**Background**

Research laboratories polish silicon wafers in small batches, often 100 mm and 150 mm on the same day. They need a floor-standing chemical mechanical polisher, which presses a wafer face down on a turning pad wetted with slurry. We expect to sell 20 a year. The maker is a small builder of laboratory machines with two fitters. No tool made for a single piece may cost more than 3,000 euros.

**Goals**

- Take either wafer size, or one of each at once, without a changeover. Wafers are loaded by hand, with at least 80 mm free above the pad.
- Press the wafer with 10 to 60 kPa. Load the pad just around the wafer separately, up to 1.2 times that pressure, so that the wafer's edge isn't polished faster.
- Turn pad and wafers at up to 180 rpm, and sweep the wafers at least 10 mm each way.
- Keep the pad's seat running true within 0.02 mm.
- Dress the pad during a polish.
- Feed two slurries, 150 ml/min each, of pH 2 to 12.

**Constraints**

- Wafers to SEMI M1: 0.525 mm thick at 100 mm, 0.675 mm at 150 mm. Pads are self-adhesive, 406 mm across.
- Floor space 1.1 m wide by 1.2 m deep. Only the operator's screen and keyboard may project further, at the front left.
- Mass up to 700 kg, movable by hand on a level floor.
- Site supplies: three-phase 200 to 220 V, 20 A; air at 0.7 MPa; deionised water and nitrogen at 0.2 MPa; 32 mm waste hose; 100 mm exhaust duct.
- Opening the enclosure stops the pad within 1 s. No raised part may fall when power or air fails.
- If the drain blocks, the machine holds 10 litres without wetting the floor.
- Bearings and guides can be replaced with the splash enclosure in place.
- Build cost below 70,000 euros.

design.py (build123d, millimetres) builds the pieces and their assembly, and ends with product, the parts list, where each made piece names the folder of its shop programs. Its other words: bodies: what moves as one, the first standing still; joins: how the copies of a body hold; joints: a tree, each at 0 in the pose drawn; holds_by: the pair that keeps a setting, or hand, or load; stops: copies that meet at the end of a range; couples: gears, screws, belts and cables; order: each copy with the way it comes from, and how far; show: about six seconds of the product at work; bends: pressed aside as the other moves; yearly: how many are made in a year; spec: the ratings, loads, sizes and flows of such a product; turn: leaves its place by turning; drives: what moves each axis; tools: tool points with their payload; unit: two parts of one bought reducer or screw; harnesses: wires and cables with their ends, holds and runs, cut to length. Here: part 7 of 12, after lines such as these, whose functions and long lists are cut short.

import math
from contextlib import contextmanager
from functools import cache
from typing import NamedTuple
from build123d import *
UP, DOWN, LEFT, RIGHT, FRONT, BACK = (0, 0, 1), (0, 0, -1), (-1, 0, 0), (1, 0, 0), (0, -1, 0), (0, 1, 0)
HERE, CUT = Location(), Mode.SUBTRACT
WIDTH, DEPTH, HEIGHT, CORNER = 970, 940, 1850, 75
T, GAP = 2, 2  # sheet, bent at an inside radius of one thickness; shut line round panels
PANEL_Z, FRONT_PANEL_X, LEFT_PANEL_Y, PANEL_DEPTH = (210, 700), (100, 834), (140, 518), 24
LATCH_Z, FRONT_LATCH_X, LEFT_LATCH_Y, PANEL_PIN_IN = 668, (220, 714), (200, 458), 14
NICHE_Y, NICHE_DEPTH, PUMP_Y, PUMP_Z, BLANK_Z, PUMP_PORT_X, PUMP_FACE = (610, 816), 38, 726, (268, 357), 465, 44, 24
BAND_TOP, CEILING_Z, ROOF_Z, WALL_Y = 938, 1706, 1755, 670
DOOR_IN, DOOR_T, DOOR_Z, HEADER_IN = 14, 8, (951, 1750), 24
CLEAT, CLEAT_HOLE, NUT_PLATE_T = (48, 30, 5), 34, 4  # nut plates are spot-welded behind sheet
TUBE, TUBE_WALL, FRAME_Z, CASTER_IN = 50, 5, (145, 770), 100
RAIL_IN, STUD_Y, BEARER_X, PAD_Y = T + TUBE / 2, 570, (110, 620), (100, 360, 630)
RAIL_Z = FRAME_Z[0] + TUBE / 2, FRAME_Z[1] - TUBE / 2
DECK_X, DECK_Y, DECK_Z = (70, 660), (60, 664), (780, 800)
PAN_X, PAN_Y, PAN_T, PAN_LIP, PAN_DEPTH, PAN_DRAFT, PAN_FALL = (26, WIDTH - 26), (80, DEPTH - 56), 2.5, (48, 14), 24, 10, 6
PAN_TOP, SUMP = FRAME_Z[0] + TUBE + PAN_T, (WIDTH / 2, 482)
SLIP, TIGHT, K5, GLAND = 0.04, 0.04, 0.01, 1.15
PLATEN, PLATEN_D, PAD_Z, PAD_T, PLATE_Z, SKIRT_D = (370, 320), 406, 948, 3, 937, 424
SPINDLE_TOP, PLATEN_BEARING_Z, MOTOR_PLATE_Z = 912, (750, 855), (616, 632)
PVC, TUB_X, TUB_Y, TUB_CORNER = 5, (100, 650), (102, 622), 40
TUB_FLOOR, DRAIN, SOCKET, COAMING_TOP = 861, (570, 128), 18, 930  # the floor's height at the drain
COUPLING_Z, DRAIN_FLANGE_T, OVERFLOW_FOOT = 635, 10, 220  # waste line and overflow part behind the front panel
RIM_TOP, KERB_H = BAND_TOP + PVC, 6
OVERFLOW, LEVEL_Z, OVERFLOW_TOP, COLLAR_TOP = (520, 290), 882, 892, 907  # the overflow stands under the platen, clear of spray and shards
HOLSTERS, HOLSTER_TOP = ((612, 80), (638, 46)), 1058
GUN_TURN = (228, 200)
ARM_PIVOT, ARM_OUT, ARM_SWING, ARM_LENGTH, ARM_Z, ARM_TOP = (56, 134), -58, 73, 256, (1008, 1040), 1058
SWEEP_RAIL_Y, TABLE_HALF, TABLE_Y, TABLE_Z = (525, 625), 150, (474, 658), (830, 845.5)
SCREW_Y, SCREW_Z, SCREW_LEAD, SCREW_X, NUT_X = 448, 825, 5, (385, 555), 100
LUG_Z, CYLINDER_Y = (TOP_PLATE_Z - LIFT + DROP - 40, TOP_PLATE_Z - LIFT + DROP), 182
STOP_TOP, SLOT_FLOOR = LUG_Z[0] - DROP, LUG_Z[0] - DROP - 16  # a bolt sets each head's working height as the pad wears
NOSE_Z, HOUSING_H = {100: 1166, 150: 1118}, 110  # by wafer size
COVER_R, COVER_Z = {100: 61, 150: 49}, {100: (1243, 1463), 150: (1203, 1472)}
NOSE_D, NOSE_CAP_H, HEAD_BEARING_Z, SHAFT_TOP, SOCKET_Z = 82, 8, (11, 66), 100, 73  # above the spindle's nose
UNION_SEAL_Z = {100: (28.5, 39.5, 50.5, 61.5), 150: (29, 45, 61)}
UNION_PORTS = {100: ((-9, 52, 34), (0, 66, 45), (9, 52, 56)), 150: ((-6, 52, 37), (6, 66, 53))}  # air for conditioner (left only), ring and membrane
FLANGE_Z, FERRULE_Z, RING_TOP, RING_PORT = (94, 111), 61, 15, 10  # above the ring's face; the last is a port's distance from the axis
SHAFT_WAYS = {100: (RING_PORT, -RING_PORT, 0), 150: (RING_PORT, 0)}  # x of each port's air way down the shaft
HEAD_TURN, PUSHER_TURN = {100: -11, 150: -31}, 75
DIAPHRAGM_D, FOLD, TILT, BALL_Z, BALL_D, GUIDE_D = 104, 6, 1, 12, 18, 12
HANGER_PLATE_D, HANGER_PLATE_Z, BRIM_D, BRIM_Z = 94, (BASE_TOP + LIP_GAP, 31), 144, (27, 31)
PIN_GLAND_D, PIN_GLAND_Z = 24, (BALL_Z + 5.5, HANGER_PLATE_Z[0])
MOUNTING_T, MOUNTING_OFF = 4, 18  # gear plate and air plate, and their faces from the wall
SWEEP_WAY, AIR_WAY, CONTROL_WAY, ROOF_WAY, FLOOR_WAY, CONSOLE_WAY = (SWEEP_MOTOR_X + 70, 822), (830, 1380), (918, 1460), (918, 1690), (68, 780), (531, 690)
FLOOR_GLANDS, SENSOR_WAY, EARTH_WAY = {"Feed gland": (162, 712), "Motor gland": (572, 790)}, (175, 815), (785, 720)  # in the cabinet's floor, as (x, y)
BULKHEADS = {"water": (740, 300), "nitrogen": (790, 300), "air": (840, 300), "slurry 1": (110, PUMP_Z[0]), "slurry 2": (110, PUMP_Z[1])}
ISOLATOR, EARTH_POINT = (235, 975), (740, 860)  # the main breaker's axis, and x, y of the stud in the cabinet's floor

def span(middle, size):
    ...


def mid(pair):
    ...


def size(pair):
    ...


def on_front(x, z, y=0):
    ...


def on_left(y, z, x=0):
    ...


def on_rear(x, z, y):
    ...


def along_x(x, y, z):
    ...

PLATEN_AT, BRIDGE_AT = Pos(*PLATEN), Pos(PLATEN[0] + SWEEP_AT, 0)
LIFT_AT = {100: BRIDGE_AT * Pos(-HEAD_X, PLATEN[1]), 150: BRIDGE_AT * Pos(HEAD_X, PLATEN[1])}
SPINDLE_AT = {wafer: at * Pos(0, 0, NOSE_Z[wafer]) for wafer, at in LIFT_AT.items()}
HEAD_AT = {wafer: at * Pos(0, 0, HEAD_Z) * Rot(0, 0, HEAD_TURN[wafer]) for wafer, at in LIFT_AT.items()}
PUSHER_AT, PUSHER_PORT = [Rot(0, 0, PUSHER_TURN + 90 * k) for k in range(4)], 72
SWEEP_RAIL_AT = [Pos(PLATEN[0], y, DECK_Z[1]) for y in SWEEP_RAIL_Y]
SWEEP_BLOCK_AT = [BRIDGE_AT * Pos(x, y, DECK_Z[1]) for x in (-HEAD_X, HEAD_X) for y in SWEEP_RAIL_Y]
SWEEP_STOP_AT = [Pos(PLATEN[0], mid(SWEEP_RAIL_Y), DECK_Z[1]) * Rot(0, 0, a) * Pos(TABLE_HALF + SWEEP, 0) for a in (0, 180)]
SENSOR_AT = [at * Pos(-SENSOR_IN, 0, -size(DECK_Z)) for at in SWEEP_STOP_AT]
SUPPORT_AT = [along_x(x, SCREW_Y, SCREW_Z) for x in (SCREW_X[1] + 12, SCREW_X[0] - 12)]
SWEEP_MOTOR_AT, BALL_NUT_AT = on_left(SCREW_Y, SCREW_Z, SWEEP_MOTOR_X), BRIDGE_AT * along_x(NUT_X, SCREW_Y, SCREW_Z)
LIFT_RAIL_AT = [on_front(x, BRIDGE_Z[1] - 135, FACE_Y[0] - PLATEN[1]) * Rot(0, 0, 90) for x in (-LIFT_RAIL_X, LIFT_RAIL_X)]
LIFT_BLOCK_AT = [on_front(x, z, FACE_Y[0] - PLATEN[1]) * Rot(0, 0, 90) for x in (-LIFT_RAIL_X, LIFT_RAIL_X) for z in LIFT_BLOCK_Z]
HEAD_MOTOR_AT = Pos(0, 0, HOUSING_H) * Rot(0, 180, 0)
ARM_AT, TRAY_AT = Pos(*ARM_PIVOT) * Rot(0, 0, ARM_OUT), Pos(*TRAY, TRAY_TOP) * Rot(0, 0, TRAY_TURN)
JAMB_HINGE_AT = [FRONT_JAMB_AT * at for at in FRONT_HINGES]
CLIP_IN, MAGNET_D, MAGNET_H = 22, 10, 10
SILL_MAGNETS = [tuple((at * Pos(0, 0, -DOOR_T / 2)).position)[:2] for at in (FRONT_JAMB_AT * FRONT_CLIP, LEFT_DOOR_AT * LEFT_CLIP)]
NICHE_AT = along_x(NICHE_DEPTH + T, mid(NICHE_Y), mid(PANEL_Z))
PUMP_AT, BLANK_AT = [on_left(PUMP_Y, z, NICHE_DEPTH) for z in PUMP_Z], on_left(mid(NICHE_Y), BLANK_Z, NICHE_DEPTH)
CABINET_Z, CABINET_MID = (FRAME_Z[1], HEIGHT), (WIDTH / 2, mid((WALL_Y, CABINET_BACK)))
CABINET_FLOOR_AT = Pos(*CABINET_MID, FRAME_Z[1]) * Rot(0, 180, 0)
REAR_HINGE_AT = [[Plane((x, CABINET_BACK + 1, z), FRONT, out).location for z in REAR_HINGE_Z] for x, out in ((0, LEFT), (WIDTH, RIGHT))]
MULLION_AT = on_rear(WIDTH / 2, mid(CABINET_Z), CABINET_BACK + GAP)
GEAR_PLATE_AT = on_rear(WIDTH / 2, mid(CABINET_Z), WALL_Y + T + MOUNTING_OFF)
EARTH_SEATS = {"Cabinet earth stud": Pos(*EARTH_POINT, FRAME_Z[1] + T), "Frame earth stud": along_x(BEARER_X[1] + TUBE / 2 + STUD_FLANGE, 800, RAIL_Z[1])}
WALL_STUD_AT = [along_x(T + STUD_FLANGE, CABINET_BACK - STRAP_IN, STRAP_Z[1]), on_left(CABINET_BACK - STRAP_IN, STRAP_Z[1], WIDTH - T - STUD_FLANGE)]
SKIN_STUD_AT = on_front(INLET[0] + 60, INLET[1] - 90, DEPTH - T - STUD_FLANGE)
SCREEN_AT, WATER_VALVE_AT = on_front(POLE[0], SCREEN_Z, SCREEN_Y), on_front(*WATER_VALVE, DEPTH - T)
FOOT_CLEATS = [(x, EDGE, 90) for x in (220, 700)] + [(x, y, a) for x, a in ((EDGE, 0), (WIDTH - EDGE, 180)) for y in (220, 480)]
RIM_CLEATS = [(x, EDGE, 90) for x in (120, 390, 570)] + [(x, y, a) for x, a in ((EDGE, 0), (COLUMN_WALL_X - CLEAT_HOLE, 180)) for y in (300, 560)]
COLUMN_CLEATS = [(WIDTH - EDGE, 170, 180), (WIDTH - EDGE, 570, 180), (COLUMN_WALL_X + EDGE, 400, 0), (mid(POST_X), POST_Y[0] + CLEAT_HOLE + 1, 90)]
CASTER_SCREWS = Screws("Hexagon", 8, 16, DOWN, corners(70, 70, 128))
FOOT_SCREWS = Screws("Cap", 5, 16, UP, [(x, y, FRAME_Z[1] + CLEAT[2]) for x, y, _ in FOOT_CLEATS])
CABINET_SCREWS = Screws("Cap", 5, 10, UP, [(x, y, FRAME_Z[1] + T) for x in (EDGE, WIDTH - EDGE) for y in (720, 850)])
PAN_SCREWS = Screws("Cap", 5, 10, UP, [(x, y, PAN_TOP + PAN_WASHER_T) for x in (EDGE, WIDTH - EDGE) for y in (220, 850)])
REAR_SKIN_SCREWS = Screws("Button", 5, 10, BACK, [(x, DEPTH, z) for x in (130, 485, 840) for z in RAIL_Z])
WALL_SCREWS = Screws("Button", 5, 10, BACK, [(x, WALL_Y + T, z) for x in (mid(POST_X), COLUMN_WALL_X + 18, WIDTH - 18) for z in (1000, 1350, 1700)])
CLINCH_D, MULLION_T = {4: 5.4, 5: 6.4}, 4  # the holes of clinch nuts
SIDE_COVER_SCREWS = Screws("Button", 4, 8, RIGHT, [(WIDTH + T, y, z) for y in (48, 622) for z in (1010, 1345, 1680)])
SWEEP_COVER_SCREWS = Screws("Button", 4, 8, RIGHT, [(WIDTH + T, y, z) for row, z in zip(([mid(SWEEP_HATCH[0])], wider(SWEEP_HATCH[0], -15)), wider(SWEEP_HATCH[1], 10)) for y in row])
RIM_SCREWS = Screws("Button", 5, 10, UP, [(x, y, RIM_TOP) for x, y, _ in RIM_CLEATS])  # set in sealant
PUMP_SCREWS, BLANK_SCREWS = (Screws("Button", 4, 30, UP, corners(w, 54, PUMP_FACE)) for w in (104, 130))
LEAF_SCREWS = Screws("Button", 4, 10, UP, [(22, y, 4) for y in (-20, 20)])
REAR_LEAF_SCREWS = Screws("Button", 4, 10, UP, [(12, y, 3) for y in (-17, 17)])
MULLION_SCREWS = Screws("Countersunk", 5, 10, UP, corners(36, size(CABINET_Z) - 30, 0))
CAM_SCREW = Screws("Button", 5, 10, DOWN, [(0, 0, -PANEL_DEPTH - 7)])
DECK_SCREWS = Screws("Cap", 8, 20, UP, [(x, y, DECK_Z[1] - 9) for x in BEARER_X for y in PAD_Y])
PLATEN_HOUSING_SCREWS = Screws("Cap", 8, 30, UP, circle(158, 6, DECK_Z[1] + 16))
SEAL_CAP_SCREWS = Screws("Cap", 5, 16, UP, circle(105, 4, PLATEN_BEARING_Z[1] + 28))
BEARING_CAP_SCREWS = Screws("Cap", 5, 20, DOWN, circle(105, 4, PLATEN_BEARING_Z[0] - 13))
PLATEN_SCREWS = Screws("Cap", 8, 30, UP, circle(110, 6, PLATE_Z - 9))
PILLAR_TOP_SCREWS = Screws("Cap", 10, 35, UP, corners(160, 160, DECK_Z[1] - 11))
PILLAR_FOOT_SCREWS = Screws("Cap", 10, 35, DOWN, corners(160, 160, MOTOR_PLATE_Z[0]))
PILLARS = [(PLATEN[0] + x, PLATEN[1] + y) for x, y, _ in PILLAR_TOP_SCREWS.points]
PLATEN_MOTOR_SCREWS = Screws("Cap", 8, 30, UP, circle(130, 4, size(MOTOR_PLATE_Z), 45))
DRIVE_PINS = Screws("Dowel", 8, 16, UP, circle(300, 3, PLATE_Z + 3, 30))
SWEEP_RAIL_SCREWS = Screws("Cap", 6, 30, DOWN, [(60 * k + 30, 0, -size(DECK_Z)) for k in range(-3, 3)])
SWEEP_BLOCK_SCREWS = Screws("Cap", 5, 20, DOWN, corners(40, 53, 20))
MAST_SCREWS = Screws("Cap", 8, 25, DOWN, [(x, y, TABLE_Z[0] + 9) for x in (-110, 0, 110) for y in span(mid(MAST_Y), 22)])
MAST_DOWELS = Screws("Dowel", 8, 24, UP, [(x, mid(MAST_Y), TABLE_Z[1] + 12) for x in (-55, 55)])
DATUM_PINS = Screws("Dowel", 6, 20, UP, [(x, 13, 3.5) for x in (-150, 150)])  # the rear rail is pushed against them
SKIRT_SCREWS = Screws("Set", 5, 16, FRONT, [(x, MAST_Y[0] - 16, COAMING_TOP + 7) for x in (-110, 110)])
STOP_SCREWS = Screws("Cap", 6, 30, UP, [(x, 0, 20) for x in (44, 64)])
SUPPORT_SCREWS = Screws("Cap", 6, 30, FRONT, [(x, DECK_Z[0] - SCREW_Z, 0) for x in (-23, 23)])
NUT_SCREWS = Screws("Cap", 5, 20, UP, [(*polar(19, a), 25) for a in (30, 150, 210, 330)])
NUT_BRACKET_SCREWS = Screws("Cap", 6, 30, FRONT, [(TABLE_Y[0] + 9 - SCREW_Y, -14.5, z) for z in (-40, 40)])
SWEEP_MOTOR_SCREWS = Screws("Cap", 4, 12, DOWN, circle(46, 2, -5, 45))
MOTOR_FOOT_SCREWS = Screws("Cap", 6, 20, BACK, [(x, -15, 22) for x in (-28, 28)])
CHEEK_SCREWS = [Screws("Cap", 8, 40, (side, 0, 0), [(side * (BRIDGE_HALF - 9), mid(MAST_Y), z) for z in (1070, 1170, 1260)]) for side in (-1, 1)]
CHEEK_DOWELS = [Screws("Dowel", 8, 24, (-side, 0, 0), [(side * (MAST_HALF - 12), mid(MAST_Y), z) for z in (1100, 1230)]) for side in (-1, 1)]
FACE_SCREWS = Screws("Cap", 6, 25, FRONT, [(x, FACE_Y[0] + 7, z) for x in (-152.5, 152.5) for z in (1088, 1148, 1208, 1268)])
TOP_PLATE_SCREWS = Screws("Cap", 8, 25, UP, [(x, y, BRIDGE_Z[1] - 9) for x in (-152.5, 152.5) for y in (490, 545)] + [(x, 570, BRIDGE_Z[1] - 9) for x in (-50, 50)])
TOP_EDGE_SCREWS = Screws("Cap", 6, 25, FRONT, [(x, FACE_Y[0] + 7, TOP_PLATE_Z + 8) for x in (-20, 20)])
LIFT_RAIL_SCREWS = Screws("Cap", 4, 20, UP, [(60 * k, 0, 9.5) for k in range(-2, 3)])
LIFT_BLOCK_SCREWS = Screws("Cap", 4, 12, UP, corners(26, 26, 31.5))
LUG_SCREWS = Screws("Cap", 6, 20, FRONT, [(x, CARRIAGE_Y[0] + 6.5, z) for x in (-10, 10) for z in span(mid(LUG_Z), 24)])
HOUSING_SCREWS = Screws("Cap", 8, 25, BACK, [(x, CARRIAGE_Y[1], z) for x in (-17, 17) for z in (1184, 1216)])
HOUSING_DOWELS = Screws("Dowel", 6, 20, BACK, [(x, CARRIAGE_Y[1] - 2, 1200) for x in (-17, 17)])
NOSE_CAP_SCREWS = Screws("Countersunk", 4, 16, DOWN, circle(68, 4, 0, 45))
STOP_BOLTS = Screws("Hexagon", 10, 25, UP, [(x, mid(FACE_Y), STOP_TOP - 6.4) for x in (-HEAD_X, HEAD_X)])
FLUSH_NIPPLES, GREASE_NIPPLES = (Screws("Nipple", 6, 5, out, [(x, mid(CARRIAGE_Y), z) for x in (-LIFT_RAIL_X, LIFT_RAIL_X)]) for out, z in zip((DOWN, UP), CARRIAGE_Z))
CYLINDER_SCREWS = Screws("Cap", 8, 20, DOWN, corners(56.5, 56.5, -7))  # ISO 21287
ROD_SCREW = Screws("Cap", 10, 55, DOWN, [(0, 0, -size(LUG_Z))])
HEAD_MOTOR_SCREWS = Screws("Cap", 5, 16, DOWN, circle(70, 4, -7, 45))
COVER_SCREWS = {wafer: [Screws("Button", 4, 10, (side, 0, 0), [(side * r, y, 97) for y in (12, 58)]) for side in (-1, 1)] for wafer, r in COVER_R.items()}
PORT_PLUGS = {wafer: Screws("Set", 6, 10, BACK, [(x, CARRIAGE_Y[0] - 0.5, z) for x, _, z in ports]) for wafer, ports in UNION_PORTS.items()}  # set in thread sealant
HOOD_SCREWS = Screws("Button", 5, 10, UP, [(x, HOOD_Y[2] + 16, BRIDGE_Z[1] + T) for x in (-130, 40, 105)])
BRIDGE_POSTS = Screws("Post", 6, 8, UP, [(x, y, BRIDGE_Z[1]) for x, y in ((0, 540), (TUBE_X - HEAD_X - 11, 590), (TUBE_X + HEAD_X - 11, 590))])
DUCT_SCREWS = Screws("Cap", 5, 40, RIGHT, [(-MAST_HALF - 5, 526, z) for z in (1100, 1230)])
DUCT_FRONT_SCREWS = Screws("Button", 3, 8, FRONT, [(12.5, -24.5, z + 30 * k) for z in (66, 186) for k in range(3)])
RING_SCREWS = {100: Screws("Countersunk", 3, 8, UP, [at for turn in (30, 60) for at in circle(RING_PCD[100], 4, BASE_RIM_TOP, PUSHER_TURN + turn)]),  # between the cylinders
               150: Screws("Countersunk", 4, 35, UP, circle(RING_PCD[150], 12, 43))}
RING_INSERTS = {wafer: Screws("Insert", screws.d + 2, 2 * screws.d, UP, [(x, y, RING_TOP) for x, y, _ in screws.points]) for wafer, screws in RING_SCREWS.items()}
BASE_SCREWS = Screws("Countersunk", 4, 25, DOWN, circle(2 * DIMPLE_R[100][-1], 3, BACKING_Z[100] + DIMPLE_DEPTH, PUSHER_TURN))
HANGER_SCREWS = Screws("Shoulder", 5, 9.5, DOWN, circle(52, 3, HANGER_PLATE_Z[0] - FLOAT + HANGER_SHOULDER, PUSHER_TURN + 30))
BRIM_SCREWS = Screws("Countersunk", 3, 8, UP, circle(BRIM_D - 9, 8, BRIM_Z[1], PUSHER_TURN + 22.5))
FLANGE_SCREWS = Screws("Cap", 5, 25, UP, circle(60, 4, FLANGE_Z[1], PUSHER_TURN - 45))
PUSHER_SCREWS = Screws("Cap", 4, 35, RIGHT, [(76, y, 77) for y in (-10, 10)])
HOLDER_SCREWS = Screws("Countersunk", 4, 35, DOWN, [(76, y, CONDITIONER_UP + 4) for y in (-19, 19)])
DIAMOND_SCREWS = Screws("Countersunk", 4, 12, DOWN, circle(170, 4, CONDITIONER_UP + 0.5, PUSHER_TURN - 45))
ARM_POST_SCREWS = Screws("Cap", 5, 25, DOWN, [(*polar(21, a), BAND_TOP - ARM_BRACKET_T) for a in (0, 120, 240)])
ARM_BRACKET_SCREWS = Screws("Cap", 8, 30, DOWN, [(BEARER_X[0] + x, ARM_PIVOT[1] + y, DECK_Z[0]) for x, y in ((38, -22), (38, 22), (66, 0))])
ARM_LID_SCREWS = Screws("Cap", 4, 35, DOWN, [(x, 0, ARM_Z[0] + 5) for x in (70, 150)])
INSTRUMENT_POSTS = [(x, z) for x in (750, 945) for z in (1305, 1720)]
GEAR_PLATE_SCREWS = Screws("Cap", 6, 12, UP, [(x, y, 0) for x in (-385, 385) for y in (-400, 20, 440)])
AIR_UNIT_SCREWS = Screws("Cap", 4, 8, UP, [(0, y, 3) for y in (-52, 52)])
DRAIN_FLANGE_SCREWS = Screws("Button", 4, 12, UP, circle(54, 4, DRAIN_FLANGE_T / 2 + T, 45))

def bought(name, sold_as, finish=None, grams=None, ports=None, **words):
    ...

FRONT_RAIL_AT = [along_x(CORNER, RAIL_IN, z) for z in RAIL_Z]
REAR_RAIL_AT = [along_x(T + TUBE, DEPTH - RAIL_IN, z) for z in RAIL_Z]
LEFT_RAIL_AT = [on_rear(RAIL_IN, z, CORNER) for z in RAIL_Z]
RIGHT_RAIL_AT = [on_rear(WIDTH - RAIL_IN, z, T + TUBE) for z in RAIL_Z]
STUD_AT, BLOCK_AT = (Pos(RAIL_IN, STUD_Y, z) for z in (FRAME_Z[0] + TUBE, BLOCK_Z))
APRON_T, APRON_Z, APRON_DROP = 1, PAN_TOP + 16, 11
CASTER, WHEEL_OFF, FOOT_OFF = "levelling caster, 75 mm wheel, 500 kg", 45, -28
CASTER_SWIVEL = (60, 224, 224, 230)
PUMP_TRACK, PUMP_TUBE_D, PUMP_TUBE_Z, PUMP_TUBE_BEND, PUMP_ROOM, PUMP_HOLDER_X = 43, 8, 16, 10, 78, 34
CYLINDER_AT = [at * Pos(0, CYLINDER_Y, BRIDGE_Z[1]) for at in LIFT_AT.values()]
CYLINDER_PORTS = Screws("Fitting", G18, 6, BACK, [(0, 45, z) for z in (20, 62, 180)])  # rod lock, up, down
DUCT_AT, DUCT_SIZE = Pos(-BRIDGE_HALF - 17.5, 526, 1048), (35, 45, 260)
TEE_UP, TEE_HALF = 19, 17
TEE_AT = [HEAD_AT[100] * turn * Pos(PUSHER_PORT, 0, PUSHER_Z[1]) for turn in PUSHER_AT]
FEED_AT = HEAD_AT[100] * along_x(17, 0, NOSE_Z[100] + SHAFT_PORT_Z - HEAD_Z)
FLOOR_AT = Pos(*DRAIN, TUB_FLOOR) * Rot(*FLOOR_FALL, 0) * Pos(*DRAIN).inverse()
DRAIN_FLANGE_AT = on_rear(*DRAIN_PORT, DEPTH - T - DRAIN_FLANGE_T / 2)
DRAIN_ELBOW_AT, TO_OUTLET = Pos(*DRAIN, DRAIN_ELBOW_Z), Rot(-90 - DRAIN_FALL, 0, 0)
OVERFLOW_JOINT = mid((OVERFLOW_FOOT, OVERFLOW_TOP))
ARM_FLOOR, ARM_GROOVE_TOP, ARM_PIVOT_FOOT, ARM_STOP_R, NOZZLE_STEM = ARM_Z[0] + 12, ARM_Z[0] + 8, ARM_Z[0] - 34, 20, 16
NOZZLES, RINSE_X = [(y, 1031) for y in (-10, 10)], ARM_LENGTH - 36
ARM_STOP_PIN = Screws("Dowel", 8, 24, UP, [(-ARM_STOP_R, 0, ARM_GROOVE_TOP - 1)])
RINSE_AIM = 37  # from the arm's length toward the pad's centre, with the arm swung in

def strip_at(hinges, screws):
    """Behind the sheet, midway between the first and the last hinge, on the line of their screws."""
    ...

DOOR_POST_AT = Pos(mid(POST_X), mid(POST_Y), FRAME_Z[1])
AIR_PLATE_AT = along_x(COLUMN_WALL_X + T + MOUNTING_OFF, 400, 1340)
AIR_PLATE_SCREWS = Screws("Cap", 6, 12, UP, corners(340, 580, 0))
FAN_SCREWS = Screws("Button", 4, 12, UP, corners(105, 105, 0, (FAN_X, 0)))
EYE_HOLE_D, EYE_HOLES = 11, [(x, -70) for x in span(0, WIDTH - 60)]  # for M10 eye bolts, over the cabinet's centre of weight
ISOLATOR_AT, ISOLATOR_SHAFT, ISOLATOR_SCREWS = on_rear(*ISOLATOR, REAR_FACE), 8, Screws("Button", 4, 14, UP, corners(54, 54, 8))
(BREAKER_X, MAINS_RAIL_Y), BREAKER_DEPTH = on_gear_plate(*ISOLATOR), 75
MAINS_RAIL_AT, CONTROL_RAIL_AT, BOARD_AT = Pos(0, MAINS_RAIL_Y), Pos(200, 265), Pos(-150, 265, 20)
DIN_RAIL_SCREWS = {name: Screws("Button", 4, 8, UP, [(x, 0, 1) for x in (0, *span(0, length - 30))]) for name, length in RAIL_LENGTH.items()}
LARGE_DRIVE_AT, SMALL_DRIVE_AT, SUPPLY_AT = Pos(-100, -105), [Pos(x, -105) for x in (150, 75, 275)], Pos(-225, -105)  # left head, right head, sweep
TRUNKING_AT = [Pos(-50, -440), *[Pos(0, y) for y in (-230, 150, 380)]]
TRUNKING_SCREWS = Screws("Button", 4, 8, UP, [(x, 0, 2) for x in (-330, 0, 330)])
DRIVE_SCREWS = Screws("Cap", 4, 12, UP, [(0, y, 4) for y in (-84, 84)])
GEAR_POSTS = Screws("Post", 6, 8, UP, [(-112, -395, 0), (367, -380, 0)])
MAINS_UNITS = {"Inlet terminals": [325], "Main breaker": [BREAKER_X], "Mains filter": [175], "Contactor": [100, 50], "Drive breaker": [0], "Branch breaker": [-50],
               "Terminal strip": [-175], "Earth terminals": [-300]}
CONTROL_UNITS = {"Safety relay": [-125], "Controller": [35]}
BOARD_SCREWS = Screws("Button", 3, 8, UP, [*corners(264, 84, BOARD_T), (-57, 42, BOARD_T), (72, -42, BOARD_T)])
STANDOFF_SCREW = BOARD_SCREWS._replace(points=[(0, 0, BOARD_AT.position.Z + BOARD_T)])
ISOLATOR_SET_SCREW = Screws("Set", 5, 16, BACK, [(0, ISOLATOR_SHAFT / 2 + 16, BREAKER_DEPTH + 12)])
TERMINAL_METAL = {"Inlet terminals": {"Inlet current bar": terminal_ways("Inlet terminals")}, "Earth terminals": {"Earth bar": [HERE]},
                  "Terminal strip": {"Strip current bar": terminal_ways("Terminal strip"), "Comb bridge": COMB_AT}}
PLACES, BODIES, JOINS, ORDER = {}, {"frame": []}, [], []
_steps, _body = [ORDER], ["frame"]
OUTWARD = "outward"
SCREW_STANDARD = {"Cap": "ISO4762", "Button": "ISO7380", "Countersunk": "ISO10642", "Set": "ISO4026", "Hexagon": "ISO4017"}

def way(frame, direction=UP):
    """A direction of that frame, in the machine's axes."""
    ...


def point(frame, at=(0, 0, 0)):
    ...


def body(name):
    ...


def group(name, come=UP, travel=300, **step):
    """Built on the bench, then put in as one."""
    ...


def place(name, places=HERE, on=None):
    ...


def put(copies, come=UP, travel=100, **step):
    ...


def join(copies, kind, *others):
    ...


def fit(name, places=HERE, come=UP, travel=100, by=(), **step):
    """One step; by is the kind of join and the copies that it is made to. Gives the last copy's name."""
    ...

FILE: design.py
def fasten(screws, frames=HERE, aside=None, draw=None):
    """Screws that have no straight way in are drawn so far out of their holes, and go aside: one way for all, or OUTWARD from their frame's axis."""
    name, draw = f"{screws.kind} screw M{screws.d}x{screws.length}", draw or screws.length + 0.5
    bought(name, f"{SCREW_STANDARD[screws.kind]} M{screws.d}x{screws.length}", "stainless steel")
    by_way = {}
    for frame in [frames] if isinstance(frames, Location) else frames:
        for (x, y, _), at in zip(screws.points, screws.places(frame)):
            side = tuple(way(frame, Vector(x, y).normalized() * 50)) if aside == OUTWARD else aside
            by_way.setdefault((tuple(way(frame, screws.out)), side), []).append(at)
    for (out, side), alike in by_way.items():
        fit(name, alike, out, draw, **({"path": [[draw * v for v in out], list(side)]} if side else {}))


def pin(dowels, frames, holder):
    """Presses a set of dowels into its holder."""
    name = f"Dowel {dowels.d}x{dowels.length}"
    bought(name, f"ISO2338 {dowels.d}x{dowels.length}", "stainless steel")
    places = [at * Pos(0, 0, -dowels.length) for at in dowels.places(frames)]
    return fit(name, places, way(places[0]), dowels.length, by=("press", holder))


def clinch(sheet, screw_places, grip, nut="Small clinch nut"):
    """Presses a nut for each of those screws into the far side of the sheet."""
    fit(nut, [at * Pos(0, 0, -grip) for at in screw_places], way(screw_places[0], DOWN), 30, by=("press", sheet))


def o_ring(bore, cord):
    bought(f"O-ring {bore}x{cord}", f"ORING {bore}x{cord}", material="rubber FKM")
    return f"O-ring {bore}x{cord}"


def fit_bearing(number, at, come, turning):
    """The outer ring slides into its bore, where a cap clamps it. Gives the inner ring, which goes with the turning body."""
    for ring in ("Inner", "Outer"):
        bought(f"{ring} ring {number}", f"sealed angular contact ball bearing {number}, matched for a light preload in pairs", "steel", material="bearing steel 100Cr6")
    outer, inner = place(f"Outer ring {number}", at), place(f"Inner ring {number}", at, turning)
    put(outer + inner, come, 130)
    return inner[0]


def cleats(rows, z):
    return [Pos(x, y, z) * Rot(0, 0, turn) for x, y, turn in rows]


def fit_latch(at, turning=None, cam_turn=0, reach=190):
    put(place("Latch body", at) + place("Latch plug", at, turning), way(at), 40)
    fit("Ring nut", at * Pos(0, 0, -T), way(at, DOWN), reach)
    with body(turning or _body[-1]):
        fit("Latch cam", at * Rot(0, 0, cam_turn), way(at, DOWN), reach)
        fasten(CAM_SCREW, at, draw=reach)


def fit_panel(name, at, latches):
    sill = point(at, (0, GAP - size(PANEL_Z) / 2, -8))  # set on its pegs leaning out, then swung shut
    fit(name, at, turn={"at": sill, "axis": way(at, RIGHT), "angle": 6}, path=[[0, 0, 12], [100 * v for v in way(at)]])
    for x in span(0, size(latches)):
        fit_latch(at * Pos(x, LATCH_Z - mid(PANEL_Z)))


def build_frame():
    near, right, back = CORNER - TUBE / 2, WIDTH - RAIL_IN, DEPTH - RAIL_IN
    fit("Frame post", Pos(near, near, FRAME_Z[0]))
    fit("Left rail", LEFT_RAIL_AT, LEFT, by=("weld", "Frame post-1"))
    upright = fit("Console upright", STUD_AT, LEFT, by=("weld", "Left rail-1"))
    fit("Console block", BLOCK_AT, LEFT, by=("weld", upright, "Left rail-2"))
    fit("Frame post", Pos(RAIL_IN, back, FRAME_Z[0]), BACK, by=("weld", "Left rail-1", "Left rail-2"))
    fit("Front sill", FRONT_RAIL_AT[0], FRONT, by=("weld", "Frame post-1"))
    fit("Front rail", FRONT_RAIL_AT[1], FRONT, by=("weld", "Frame post-1"))
    fit("Rear rail", REAR_RAIL_AT, BACK, by=("weld", "Frame post-2"))
    fit("Frame post", Pos(right, RAIL_IN, FRAME_Z[0]), RIGHT, by=("weld", "Front sill-1", "Front rail-1"))
    fit("Frame post", Pos(right, back, FRAME_Z[0]), RIGHT, by=("weld", "Rear rail-1", "Rear rail-2"))
    fit("Right rail", RIGHT_RAIL_AT, RIGHT, by=("weld", "Frame post-3", "Frame post-4"))
    for x in BEARER_X:
        bearer = fit("Deck bearer", on_rear(x, RAIL_Z[1], T + TUBE), by=("weld", "Front rail-1", "Rear rail-2"))
        fit("Deck seat", [Pos(x, y, FRAME_Z[1]) for y in PAD_Y], by=("weld", bearer))
    fit("Frame earth stud", EARTH_SEATS["Frame earth stud"], RIGHT, 30, by=("weld", bearer))
    casters = [Pos(x, y) for x, y in ((CASTER_IN, CASTER_IN), (WIDTH - CASTER_IN, CASTER_IN), (WIDTH - CASTER_IN, DEPTH - CASTER_IN), (CASTER_IN, DEPTH - CASTER_IN))]
    sills = ["Left rail-1", "Front sill-1", "Right rail-1", "Rear rail-1", "Left rail-1"]
    for k, at in enumerate(casters):
        fit("Caster plate", at * Pos(0, 0, FRAME_Z[0] - 10) * Rot(0, 0, 90 * k), DOWN, by=("weld", *sills[k:k + 2]))
    sill, lintel = FRAME_Z[0] + TUBE, FRAME_Z[1] - TUBE - 32
    fit("Panel peg", [Pos(x, PANEL_PIN_IN, sill) for x in FRONT_LATCH_X], by=("weld", "Front sill-1"))
    fit("Panel peg", [Pos(PANEL_PIN_IN, y, sill) for y in LEFT_LATCH_Y], by=("weld", "Left rail-1"))
    fit("Panel keeper", [on_front(x, lintel, PANEL_DEPTH) for x in FRONT_LATCH_X], FRONT, by=("weld", "Front rail-1"))
    fit("Panel keeper", [on_left(y, lintel, PANEL_DEPTH) for y in LEFT_LATCH_Y], LEFT, by=("weld", "Left rail-2"))
    fit("Base skin", come=(-1, -1, 0), by=("weld", "Left rail-1", "Left rail-2", "Front sill-1", "Front rail-1", "Console upright-1", "Frame post-2"))  # stitch welds
    with group("pump niche", RIGHT, 100):
        niche = fit("Pump niche", NICHE_AT, by=("weld", "Base skin-1"))
        fit("Pump nut plate", NICHE_AT, RIGHT, by=("weld", niche))
    for at, swivel in zip(casters, CASTER_SWIVEL):
        turned_at = at * Rot(0, 0, swivel)
        put(place("Caster top", at) + place("Caster body", turned_at) + place("Caster wheel", turned_at * on_front(WHEEL_OFF, 37.5))
            + place("Caster foot", turned_at * Pos(FOOT_OFF, 0)), DOWN)
    fasten(CASTER_SCREWS, casters, OUTWARD)
    tray = fit("Drip pan", path=[[0, 0, 9], [19, 0, 0], [0, 0, PAN_DEPTH + PAN_FALL], [WIDTH, 0, 0]])  # its lip goes under the pump niche
    fit("Pan washer", PAN_SCREWS.places(), path=[[0, 0, 40], [WIDTH, 0, 0]])
    fasten(PAN_SCREWS, aside=(WIDTH, 0, 0), draw=40)
    fit("Leak sensor", Pos(*SUMP, PAN_TOP - PAN_DEPTH - PAN_FALL), by=("glue", tray))
    fit("Deck")
    fasten(DECK_SCREWS)


def build_platen():
    def at(z):
        return PLATEN_AT * Pos(0, 0, z)

    low, high = PLATEN_BEARING_Z
    with group("platen spindle"):
        housing = fit("Platen housing", PLATEN_AT)
        fit("Bearing cap", PLATEN_AT, DOWN)
        fasten(BEARING_CAP_SCREWS, PLATEN_AT)
        rings = [fit_bearing(7210, at(low), UP, "platen")]
        fit("Outer spacer", PLATEN_AT, travel=130)
        with body("platen"):
            fit("Inner spacer", PLATEN_AT, travel=130)
        rings.append(fit_bearing(7210, at(high), UP, "platen"))
        fit("Seal cap", PLATEN_AT)
        fasten(SEAL_CAP_SCREWS, PLATEN_AT)
        fit("Platen lip seal", at(high + 26), by=("press", "Seal cap-1"))
        with body("platen"):
            fit("Platen spindle", PLATEN_AT, travel=220, by=("press", *rings))
            fit("Platen locknut", at(low) * Rot(180, 0, 0), DOWN)
            fit("Platen key", PLATEN_AT, BACK, by=("press", "Platen spindle-1"))
    fasten(PLATEN_HOUSING_SCREWS, PLATEN_AT)
    fit("Motor pillar", [Pos(*at) for at in PILLARS], DOWN)
    fasten(PILLAR_TOP_SCREWS, PLATEN_AT)
    with body("platen"):
        fit("Platen coupling", at(MOTOR_PLATE_Z[1] + 4), DOWN, 150, by=("clamp", "Platen spindle-1", "Platen motor shaft-1"))
    with group("platen motor", path=[[0, 0, -80], [0, -500, 0]]):
        fit("Motor plate", PLATEN_AT)
        put(place("Platen motor case", at(MOTOR_PLATE_Z[0])) + place("Platen motor shaft", at(MOTOR_PLATE_Z[0]), "platen"), DOWN)
        fasten(PLATEN_MOTOR_SCREWS, at(MOTOR_PLATE_Z[0]))
    fasten(PILLAR_FOOT_SCREWS, PLATEN_AT)


def build_sweep():
    from_base = (0, DEPTH, 0), 130
    pin(DATUM_PINS, SWEEP_RAIL_AT[1], "Deck-1")
    for k, rail in enumerate(SWEEP_RAIL_AT):
        fit("Sweep rail", rail)
        fasten(SWEEP_RAIL_SCREWS, rail, *from_base)
        with body("bridge"):
            fit("Sweep block", SWEEP_BLOCK_AT[k], LEFT, 170)
            fit("Sweep block", SWEEP_BLOCK_AT[k + 2], RIGHT, 170)
    fit("Limit sensor", SENSOR_AT, DOWN, 60)
    fit("Sensor nut", SENSOR_AT, path=[[0, 0, -250], [WIDTH, 0, 0]])
    with body("bridge"):
        with group("mast"):
            pin(MAST_DOWELS, BRIDGE_AT, fit("Sweep table", BRIDGE_AT))
            fit("Mast", BRIDGE_AT)
            fasten(MAST_SCREWS, BRIDGE_AT)
        fasten(SWEEP_BLOCK_SCREWS, SWEEP_BLOCK_AT, *from_base)
    with group("ball screw", RIGHT, WIDTH):
        put(place("Ball screw", on_left(SCREW_Y, SCREW_Z, SCREW_X[1]), "sweep screw") + place("Ball nut", BALL_NUT_AT, "bridge") + place("Screw support", SUPPORT_AT[0]))
        with body("bridge"):
            fit("Nut bracket", BALL_NUT_AT, LEFT, 170)
            fasten(NUT_SCREWS, BALL_NUT_AT)
        fit("Screw support", SUPPORT_AT[1], LEFT)
    fasten(SUPPORT_SCREWS, SUPPORT_AT, *from_base)
    with body("bridge"):
        fasten(NUT_BRACKET_SCREWS, BALL_NUT_AT, *from_base)
    with group("sweep motor", path=[[20, 0, 0], [0, 0, 100]]):
        fit("Sweep motor bracket", SWEEP_MOTOR_AT)
        put(place("Sweep motor case", SWEEP_MOTOR_AT) + place("Sweep motor shaft", SWEEP_MOTOR_AT, "sweep screw"), RIGHT)
        fasten(SWEEP_MOTOR_SCREWS, SWEEP_MOTOR_AT)
        with body("sweep screw"):
            fit("Sweep coupling", SWEEP_MOTOR_AT, LEFT, by=("clamp", "Sweep motor shaft-1", "Ball screw-1"))
    fasten(MOTOR_FOOT_SCREWS, SWEEP_MOTOR_AT)


def build_sweep_stops():
    for k, at in enumerate(SWEEP_STOP_AT, 1):
        with group(f"sweep stop {k}", UP, 100):
            fit("Sweep stop", at)
            fit("Buffer", at * along_x(0, 0, mid(TABLE_Z) - DECK_Z[1]), way(at, LEFT), 30)
    fasten(STOP_SCREWS, SWEEP_STOP_AT)


REAR_DOORS = ("left rear door", "right rear door")


def fit_through(name, at, nut="Gland nut", **nut_step):
    fit(name, at, way(at), 50)
    fit(nut, at * Pos(0, 0, -T), way(at, DOWN), 15, **nut_step)


def build_cabinet():
    with group("cabinet"):
        shell = fit("Cabinet shell")
        fit("Plate boss", [GEAR_PLATE_AT * Pos(x, y, -MOUNTING_OFF) for x, y, _ in GEAR_PLATE_SCREWS.points], BACK, 300, by=("weld", shell))
        fit("Hinge nut strip", [strip_at(hinges, REAR_LEAF_SCREWS) for hinges in REAR_HINGE_AT], BACK, 30, by=("weld", shell))
        for at in WALL_STUD_AT:
            fit("Door earth stud", at, way(at), 30, by=("weld", shell))
        for name, at, come in (("Cabinet floor", CABINET_FLOOR_AT, DOWN), ("Cabinet top", Pos(*CABINET_MID, HEIGHT), UP)):
            with group(name.lower(), come, 100):
                nearest = sorted(MULLION_SCREWS.places(MULLION_AT), key=lambda screw: abs(screw.position.Z - at.position.Z))[:2]
                sheet = fit(name, at, by=("weld", shell))
                clinch(sheet, nearest, MULLION_T + T, "Clinch nut")
                if come == DOWN:
                    fit("Cabinet earth stud", Pos(*EARTH_POINT, FRAME_Z[1]), DOWN, 30, by=("press", sheet))
    fasten(CABINET_SCREWS, aside=(0, 300, 0), draw=50)
    fit("Grommet", [on_rear(*at, WALL_Y + T) for at in (SWEEP_WAY, AIR_WAY, CONTROL_WAY, ROOF_WAY)], BACK, by=("snap", shell))
    fit("Grommet", Pos(*FLOOR_WAY, FRAME_Z[1] + T), by=("snap", "Cabinet floor-1"))
    fit("Small grommet", [Pos(*at, FRAME_Z[1] + T) for at in (SENSOR_WAY, EARTH_WAY)], by=("snap", "Cabinet floor-1"))
    for name, at in FLOOR_GLANDS.items():
        fit_through(name, Pos(*at, FRAME_Z[1] + T), "Floor gland nut", path=[[0, 0, -250], [0, 300, 0]])
    fit("Blind grommet", [Pos(*CABINET_MID, HEIGHT) * Pos(at) for at in EYE_HOLES], by=("snap", "Cabinet top-1"))

def build_electrics():
    def placed(*frames):
        return [GEAR_PLATE_AT * at for at in frames]

    fit("Cabinet fan", Pos(*CABINET_MID, HEIGHT), DOWN)
    fasten(FAN_SCREWS, Pos(*CABINET_MID, HEIGHT))
    with group("gear plate", BACK):
        fit("Gear plate", GEAR_PLATE_AT)
        for name, at, screws, units in zip(("DIN rail", "Short DIN rail"), placed(MAINS_RAIL_AT, CONTROL_RAIL_AT), DIN_RAIL_SCREWS.values(), (MAINS_UNITS, CONTROL_UNITS)):
            rail = fit(name, at, BACK)
            fasten(screws, at)
            for unit, spots in units.items():
                bodies = place(unit, [at * Pos(x, 0) for x in spots])
                metal = [copy for part, ways in TERMINAL_METAL.get(unit, {}).items() for copy in place(part, [PLACES[unit][-1] * spot for spot in ways])]
                put(bodies + metal, BACK)
                join(bodies, "snap", rail)
        fit("Isolator shaft", ISOLATOR_AT, BACK, 30)
        fasten(ISOLATOR_SET_SCREW, placed(MAINS_RAIL_AT * Pos(BREAKER_X, 0)))
        fit("Wiring duct", placed(*TRUNKING_AT), BACK)
        fasten(TRUNKING_SCREWS, placed(*TRUNKING_AT))
        for name, frames in (("Platen drive", placed(LARGE_DRIVE_AT)), ("Small drive", placed(*SMALL_DRIVE_AT)), ("Power supply", placed(SUPPLY_AT))):
            fit(name, frames, BACK)
            fasten(DRIVE_SCREWS, frames)
        fit("Tie post", GEAR_POSTS.places(GEAR_PLATE_AT), BACK)
        bought("Thin nut M6", "ISO4035 M6", "zinc steel")
        fit("Thin nut M6", [at * Pos(0, 0, -MOUNTING_T) * Rot(180, 0, 0) for at in GEAR_POSTS.places(GEAR_PLATE_AT)], FRONT, 20)
        fit("Board standoff", [at * Pos(STANDOFF_SCREW.points[0]).inverse() for at in BOARD_SCREWS.places(placed(BOARD_AT))], BACK)
        fit("Interface board", placed(BOARD_AT), BACK)
        fasten(BOARD_SCREWS, placed(BOARD_AT))
    fasten(GEAR_PLATE_SCREWS, GEAR_PLATE_AT)


def build_utilities():
    for k, at in enumerate(PUMP_AT):
        put(place("Pump case", at) + place("Pump rotor", at, f"pump {k + 1}") + place("Pump tube holder", [at * Pos(x, 0) for x in (-PUMP_HOLDER_X, PUMP_HOLDER_X)])
            + place("Pump tube", at * Pos(0, 0, PUMP_TUBE_Z)) + place("Pump cover", at), LEFT, 150)
    fasten(PUMP_SCREWS, PUMP_AT)
    fit("Pump apron", along_x(NICHE_DEPTH + T, mid(NICHE_Y), APRON_Z), RIGHT, by=("glue", "Pump niche-1"))  # polyurethane, which also seals
    fit("Small grommet", on_left(*CONSOLE_WAY), LEFT, by=("snap", "Base skin-1"))
    with group("rear skin", BACK):
        skin = fit("Rear skin")
        clinch(skin, AIR_UNIT_SCREWS.places(WATER_VALVE_AT), 3 + T)
        fit("Frame earth stud", SKIN_STUD_AT, FRONT, 30, by=("weld", skin))
        fit("Bulkhead union", [on_rear(*at, DEPTH) for at in BULKHEADS.values()], BACK)
        fit("Bulkhead nut", [on_rear(*at, DEPTH - T) for at in BULKHEADS.values()], FRONT)
        fit("Rear apron", on_front(WIDTH / 2, APRON_Z, DEPTH - T), FRONT, by=("glue", skin))
        fit("Drain flange", DRAIN_FLANGE_AT, FRONT)
        fasten(DRAIN_FLANGE_SCREWS, DRAIN_FLANGE_AT)
        fit("Water valve", WATER_VALVE_AT, FRONT)
        fasten(AIR_UNIT_SCREWS, WATER_VALVE_AT)
    fasten(REAR_SKIN_SCREWS)


def build_housing():
    with group("housing", UP, 1100):
        surround = fit("Deck surround")
        clinch(surround, SWEEP_COVER_SCREWS.places(), 2 * T)
        fit("Foot cleat", cleats(FOOT_CLEATS, FRAME_Z[1] + CLEAT[2]), DOWN, by=("weld", surround))
        fit("Tapped cleat", cleats(RIM_CLEATS[:5], BAND_TOP), by=("weld", surround))
        with group("column front", UP, 100):
            front = fit("Column front", by=("weld", surround))  # butt weld, dressed flush
            clinch(front, WALL_SCREWS.places()[6:], 2 * T, "Clinch nut")
            clinch(front, SIDE_COVER_SCREWS.places(), 2 * T)
        fit("Control nut plate", by=("weld", front, surround), path=[[0, 30, 0], [0, 0, 1000]])
        fit("Instrument pillar", [on_rear(x, z, T) for x, z in INSTRUMENT_POSTS], BACK, by=("weld", front))
        fit("Tapped cleat", cleats(COLUMN_CLEATS[:2], ROOF_Z), by=("weld", front))
        with group("column jamb", BACK, 100):
            jamb = fit("Column jamb", by=("weld", front))
            fit("Jamb nut strip", strip_at(JAMB_HINGE_AT, LEAF_SCREWS), RIGHT, by=("weld", jamb))
        with group("column wall", UP, 900):
            wall = fit("Column wall", by=("weld", jamb))
            clinch(wall, WALL_SCREWS.places()[3:6], 2 * T, "Clinch nut")
            fit("Plate boss", [AIR_PLATE_AT * Pos(x, y, -MOUNTING_OFF) for x, y, _ in AIR_PLATE_SCREWS.points], RIGHT, by=("weld", wall))
        fit("Tapped cleat", cleats(RIM_CLEATS[5:], BAND_TOP), LEFT, by=("weld", wall))
        fit("Tapped cleat", cleats(COLUMN_CLEATS[2:3], ROOF_Z), by=("weld", wall))
    fasten(FOOT_SCREWS)
    with group("door post", UP, 1100):
        post = fit("Door post", DOOR_POST_AT)
        fit("Tapped cleat", cleats(COLUMN_CLEATS[3:], ROOF_Z), by=("weld", post))
    fasten(WALL_SCREWS)


def build_tub():
    with group("tub", UP, 1150):
        floor = fit("Tub floor", FLOOR_AT)  # hot-gas welds
        fit("Tub collar", PLATEN_AT * Pos(0, 0, TUB_FLOOR), by=("weld", floor))
        fit("Tub coaming", by=("weld", floor))
        fit("Drain pipe", Pos(*DRAIN, TUB_FLOOR), DOWN, by=("weld", floor))
        fit("Overflow pipe", Pos(*OVERFLOW, OVERFLOW_JOINT), DOWN, by=("weld", floor))
        wall = fit("Tub wall", by=("weld", floor))
        fit("Level switch", along_x(TUB_X[1] + PVC, 220, LEVEL_Z), RIGHT, by=("glue", wall))
        rim = fit("Tub rim", by=("weld", wall))
        fit("Tub kerb", by=("weld", rim))
        fit("Holster", [Pos(*at, RIM_TOP) for at in HOLSTERS], by=("glue", rim))  # solvent cement
        fit("Sill magnet", [Pos(*at, DOOR_Z[0] - GAP - MAGNET_H) for at in SILL_MAGNETS], by=("glue", rim))
        post = fit("Arm post", ARM_AT)  # on a film of sealant
        fit("Arm bracket", come=DOWN, travel=320)
        fasten(ARM_POST_SCREWS, ARM_AT)
        pin(ARM_STOP_PIN, ARM_AT, post)
    fasten(ARM_BRACKET_SCREWS, aside=(0, -300, 0), draw=130)
    fasten(RIM_SCREWS)
    fit("Rim seal", by=("glue", rim), in_place="poured")  # laid with a gun
    fit("Drain strainer", FLOOR_AT * Pos(*DRAIN, -T), by=("rests", floor))
    with body("bridge"):
        skirt = fit("Mast skirt", BRIDGE_AT, travel=400)
        fasten(SKIRT_SCREWS, BRIDGE_AT, (0, 0, 100), 18)
        fit("Mast seal", BRIDGE_AT, by=("glue", skirt, "Mast-1"), in_place="poured")  # laid with a gun
    with group("downpipe", DOWN, 45):
        downpipe = fit("Downpipe", DRAIN_ELBOW_AT)
        elbow = fit("Drain elbow", DRAIN_ELBOW_AT, DOWN, 25, by=("glue", downpipe))
        fit("Drain coupling", Pos(*DRAIN, COUPLING_Z), by=("clamp", downpipe, "Drain pipe-1"))
    with group("overflow tail", path=[[0, 0, -42], [0, -60, 0], [0, 0, 60], [0, -400, 0]]):
        tail = fit("Overflow pipe", Pos(*OVERFLOW, OVERFLOW_JOINT) * Rot(180, 0, 0))
        fit("Drain coupling", Pos(*OVERFLOW, OVERFLOW_JOINT), by=("clamp", tail, "Overflow pipe-1"))
    fit("Drain outlet", DRAIN_ELBOW_AT * TO_OUTLET, way(TO_OUTLET), DEPTH, by=("glue", elbow))
    join("Drain outlet-1", "weld", "Drain flange-1")
    with body("platen"):
        platen = fit("Platen", PLATEN_AT)
        fasten(PLATEN_SCREWS, PLATEN_AT)
        pin(DRIVE_PINS, PLATEN_AT, platen)
        plate = fit("Platen plate", PLATEN_AT, by=("rests", platen))  # lifts off with its pad
        fit("Polishing pad", PLATEN_AT * Pos(0, 0, PAD_Z - PAD_T), by=("glue", plate))
    with body("slurry arm"):
        fit("Slurry arm", ARM_AT)
    fit("Arm wave washer", ARM_AT * Pos(0, 0, ARM_FLOOR))
    fit("Arm pivot", ARM_AT)  # tight on its shoulder, in thread locker
    with body("slurry arm"):
        fit("Slurry nozzle", [ARM_AT * along_x(ARM_LENGTH, y, z) for y, z in NOZZLES], way(ARM_AT, RIGHT))
        fit("Rinse insert", ARM_AT * Pos(RINSE_X, 0, ARM_FLOOR))
        fit("Rinse nozzle", ARM_AT * Pos(RINSE_X, 0, ARM_Z[0]) * Rot(0, 0, RINSE_AIM) * Rot(180, 0, 0), DOWN, 20)
        fit("Elbow fitting", ARM_AT * Pos(RINSE_X, 0, ARM_FLOOR) * Rot(0, 0, 180))
    water, nitrogen = (Pos(*at, HOLSTER_TOP) * Rot(0, 0, turn) for at, turn in zip(HOLSTERS, GUN_TURN))
    put(place("Water gun", water) + place("Water gun nozzle", water * along_x(32, 0, 34)), travel=130)
    join("Water gun-1", "rests", "Holster-1")
    fit("Nitrogen gun", nitrogen, travel=130, by=("rests", "Holster-2"))


def close_arm():
    with body("slurry arm"):
        fit("Slurry arm lid", ARM_AT)
        fasten(ARM_LID_SCREWS, ARM_AT, (0, -150, 0), 50)


SIDE = {100: "left", 150: "right"}


def build_spindle(wafer):
    side, lift, nose = SIDE[wafer], LIFT_AT[wafer], SPINDLE_AT[wafer]
    turning, shaft_at, seals = f"{side} head", nose * Rot(0, 0, HEAD_TURN[wafer]), [nose * Pos(0, 0, z) for z in UNION_SEAL_Z[wafer]]
    union = {100: "Left union", 150: "Union"}[wafer]
    with body(f"{side} carriage"), group(f"{side} carriage", UP, 300):
        fit({100: "Carriage", 150: "Black carriage"}[wafer], lift)
        fit("Lift block", [lift * at for at in LIFT_BLOCK_AT], BACK)
        fasten(LIFT_BLOCK_SCREWS, [lift * at for at in LIFT_BLOCK_AT])
        fit("Grease nipple", GREASE_NIPPLES.places(lift), travel=20)
        fit("Flush nipple", FLUSH_NIPPLES.places(lift), DOWN, 20)
        fit("Lift lug", lift, BACK)
        fasten(LUG_SCREWS, lift)
        with group(f"{side} spindle", FRONT):
            housing = fit(f"{side.title()} spindle housing", nose)
            fasten(PORT_PLUGS[wafer], nose)
            pin(HOUSING_DOWELS, lift, housing)
            with group(f"{side} cartridge", DOWN, 130):  # its nut is tightened and locked on the bench; four screws free it again
                with body(turning):
                    shaft = fit(f"{side.title()} head shaft", shaft_at)
                with group(f"{side} nose cap", UP, 130):
                    cap = fit({100: "Nose cap", 150: "Black nose cap"}[wafer], nose)
                    fit("Head lip seal", nose * Pos(0, 0, 7) * Rot(180, 0, 0), DOWN, by=("press", cap))
                join(shaft, "press", fit_bearing(7006, nose * Pos(0, 0, HEAD_BEARING_Z[0]), UP, turning))
                with body(turning):
                    for seat in seals:
                        fit(o_ring(27.5, 1.5), seat)
                with group(f"{side} union", UP, 130):
                    fit(f"{union} sleeve", nose)
                    for seat in seals:
                        for name in (o_ring(52, 2), o_ring(40.94, 2.62), "Union seal"):
                            fit(name, seat)
                    with body(turning):
                        fit(f"{union} rotor", shaft_at)
                join(shaft, "press", fit_bearing(7006, nose * Pos(0, 0, HEAD_BEARING_Z[1]), UP, turning))
                with body(turning):
                    fit("Head locknut", nose * Pos(0, 0, HEAD_BEARING_Z[1] + 13))
            fasten(NOSE_CAP_SCREWS, nose, OUTWARD)
            put(place("Head motor case", nose * HEAD_MOTOR_AT) + place("Head motor shaft", shaft_at * HEAD_MOTOR_AT, turning))
            fasten(HEAD_MOTOR_SCREWS, nose * HEAD_MOTOR_AT, OUTWARD)
            fit("Port fitting", [nose * Pos(x, y, HOUSING_H) for x, y, _ in UNION_PORTS[wafer]], travel=30)
        fasten(HOUSING_SCREWS, lift)


def build_bridge():
    with body("bridge"):
        for name, screws, dowels in zip(("Left cheek", "Right cheek"), CHEEK_SCREWS, CHEEK_DOWELS):
            with group(name.lower(), path=[[15 * v for v in screws.out], [0, 0, 850]]):
                pin(dowels, BRIDGE_AT, fit(name, BRIDGE_AT))
            fasten(screws, BRIDGE_AT, (0, 0, 800), 55)
        duct = fit("Cable duct", BRIDGE_AT * DUCT_AT, LEFT)
        fasten(DUCT_SCREWS, BRIDGE_AT, (0, -300, 0), 46)
        fit("Duct front", BRIDGE_AT * DUCT_AT, FRONT)
        fasten(DUCT_FRONT_SCREWS, BRIDGE_AT * DUCT_AT)
        fit("Duct cap", BRIDGE_AT * DUCT_AT * Pos(0, 0, DUCT_SIZE[2]), by=("glue", duct))
        fit("Bridge face", BRIDGE_AT, FRONT)
        fasten(FACE_SCREWS, BRIDGE_AT)
        bought("Thin nut M10", "ISO4035 M10", "stainless steel")
        fit("Thin nut M10", [BRIDGE_AT * Pos(x, y, SLOT_FLOOR) for x, y, _ in STOP_BOLTS.points])
        fasten(STOP_BOLTS, BRIDGE_AT)
        rails = [lift * at for lift in LIFT_AT.values() for at in LIFT_RAIL_AT]
        fit("Lift rail", rails, FRONT)
        fasten(LIFT_RAIL_SCREWS, rails)
        for wafer in SIDE:
            build_spindle(wafer)
        rods = {f"{SIDE[wafer]} carriage": lift * Pos(0, CYLINDER_Y, LUG_Z[1]) for wafer, lift in LIFT_AT.items()}
        with group("lift cylinders"):
            fit("Bridge top", BRIDGE_AT)
            for case, (carriage_body, rod) in zip(CYLINDER_AT, rods.items()):
                put(place("Lift cylinder case", case) + place("Lift cylinder rod", rod, carriage_body))
            fasten(CYLINDER_SCREWS, CYLINDER_AT)
        fasten(TOP_PLATE_SCREWS, BRIDGE_AT)
        fasten(TOP_EDGE_SCREWS, BRIDGE_AT)
        for carriage_body, rod in rods.items():
            with body(carriage_body):
                fasten(ROD_SCREW, rod, (0, -600, 0), 260)
        fit("Tie post", BRIDGE_POSTS.places(BRIDGE_AT))
        for name, ports in (("Vent elbow", CYLINDER_PORTS.points[:1]), ("Throttle elbow", CYLINDER_PORTS.points[1:])):
            fit(name, [at * Plane(port, RIGHT, BACK).location for at in CYLINDER_AT for port in ports], BACK, 10)


def build_hoods():
    for wafer, side in SIDE.items():
        with body(f"{side} carriage"):
            with group(f"{side} cover", FRONT, 150):
                cover = fit(f"{side.title()} spindle cover", LIFT_AT[wafer])
                fit(f"{side.title()} cover top", LIFT_AT[wafer] * Pos(0, 0, COVER_Z[wafer][1]), by=("weld", cover))
            for screws in COVER_SCREWS[wafer]:
                fasten(screws, SPINDLE_AT[wafer], (0, -200, 0))
    with body("bridge"):
        with group("hood"):
            hood = fit("Rear hood", BRIDGE_AT)
            fit("Front hood", BRIDGE_AT, FRONT, by=("weld", hood))
        fasten(HOOD_SCREWS, BRIDGE_AT)


def fit_port_seals(at, face, *ports):
    fit(o_ring(5, 1.5), [at * Pos(x, 0, face - GLAND / 2) for x in ports])


def build_left_head():
    at = HEAD_AT[100]
    pushers = [at * turn for turn in PUSHER_AT]
    with body("left head"):
        with group("carrier 100", path=[[0, 0, -35], [-210, 0, 0]]):
            housing = fit("Carrier body 100", at)
            fit("Guide pin", at, DOWN, by=("press", housing))
            with body("carrier tilt"):
                fit("Hanger plate", at, DOWN)
            fit("Hanger screw", HANGER_SCREWS.places(at), DOWN)
            fit("Diaphragm 100", at, DOWN)
            fit("Diaphragm ring", at, DOWN)
            fasten(BRIM_SCREWS, at)
            with body("carrier tilt"):
                with group("carrier base", DOWN):
                    base, ring = fit("Carrier base 100", at), place("Gimbal outer ring", at * Pos(0, 0, BALL_Z))
                    put(ring + place("Gimbal inner ring", at * Pos(0, 0, BALL_Z), "gimbal float"))
                    join(ring, "press", base)
                    with group("pin gland", UP, 30):
                        fit("Pin gland", at, by=("press", base))
                        fit(o_ring(GUIDE_D, 2), at * Pos(0, 0, mid(PIN_GLAND_Z)))
                    fit(o_ring(5, 1.5), [at * Pos(x, y, HANGER_PLATE_Z[0] - GLAND / 2) for x, y, _ in BASE_SCREWS.points])
                fasten(BASE_SCREWS, at)
                fit("Membrane 100", at, DOWN)
                with group("retaining ring 100", DOWN):
                    fit("Retaining ring 100", at)
                    fit("Small ring insert", RING_INSERTS[100].places(at))
                fasten(RING_SCREWS[100], at)
            fit_port_seals(at, FLANGE_Z[0] - 3, *SHAFT_WAYS[100])
            for pusher in pushers:
                put(place("Pusher case", pusher) + place("Pusher rod", pusher, "conditioner"), way(pusher, RIGHT))
            fasten(PUSHER_SCREWS, pushers)
            fit("Head flange", at)
            last = fit("Tee fitting", TEE_AT)
            fit("Blanking plug", TEE_AT[-1] * on_rear(0, TEE_UP, TEE_HALF), way(TEE_AT[-1], BACK), by=("press", last))  # the tee's collet grips it
            with body("conditioner"):
                fit("Conditioner holder", at, DOWN)
                fasten(HOLDER_SCREWS, pushers)
                fit("Diamond ring", at, DOWN)
                fasten(DIAMOND_SCREWS, at)
        fasten(FLANGE_SCREWS, at, OUTWARD)
        fit("Straight fitting", FEED_AT, way(at, RIGHT), 15)
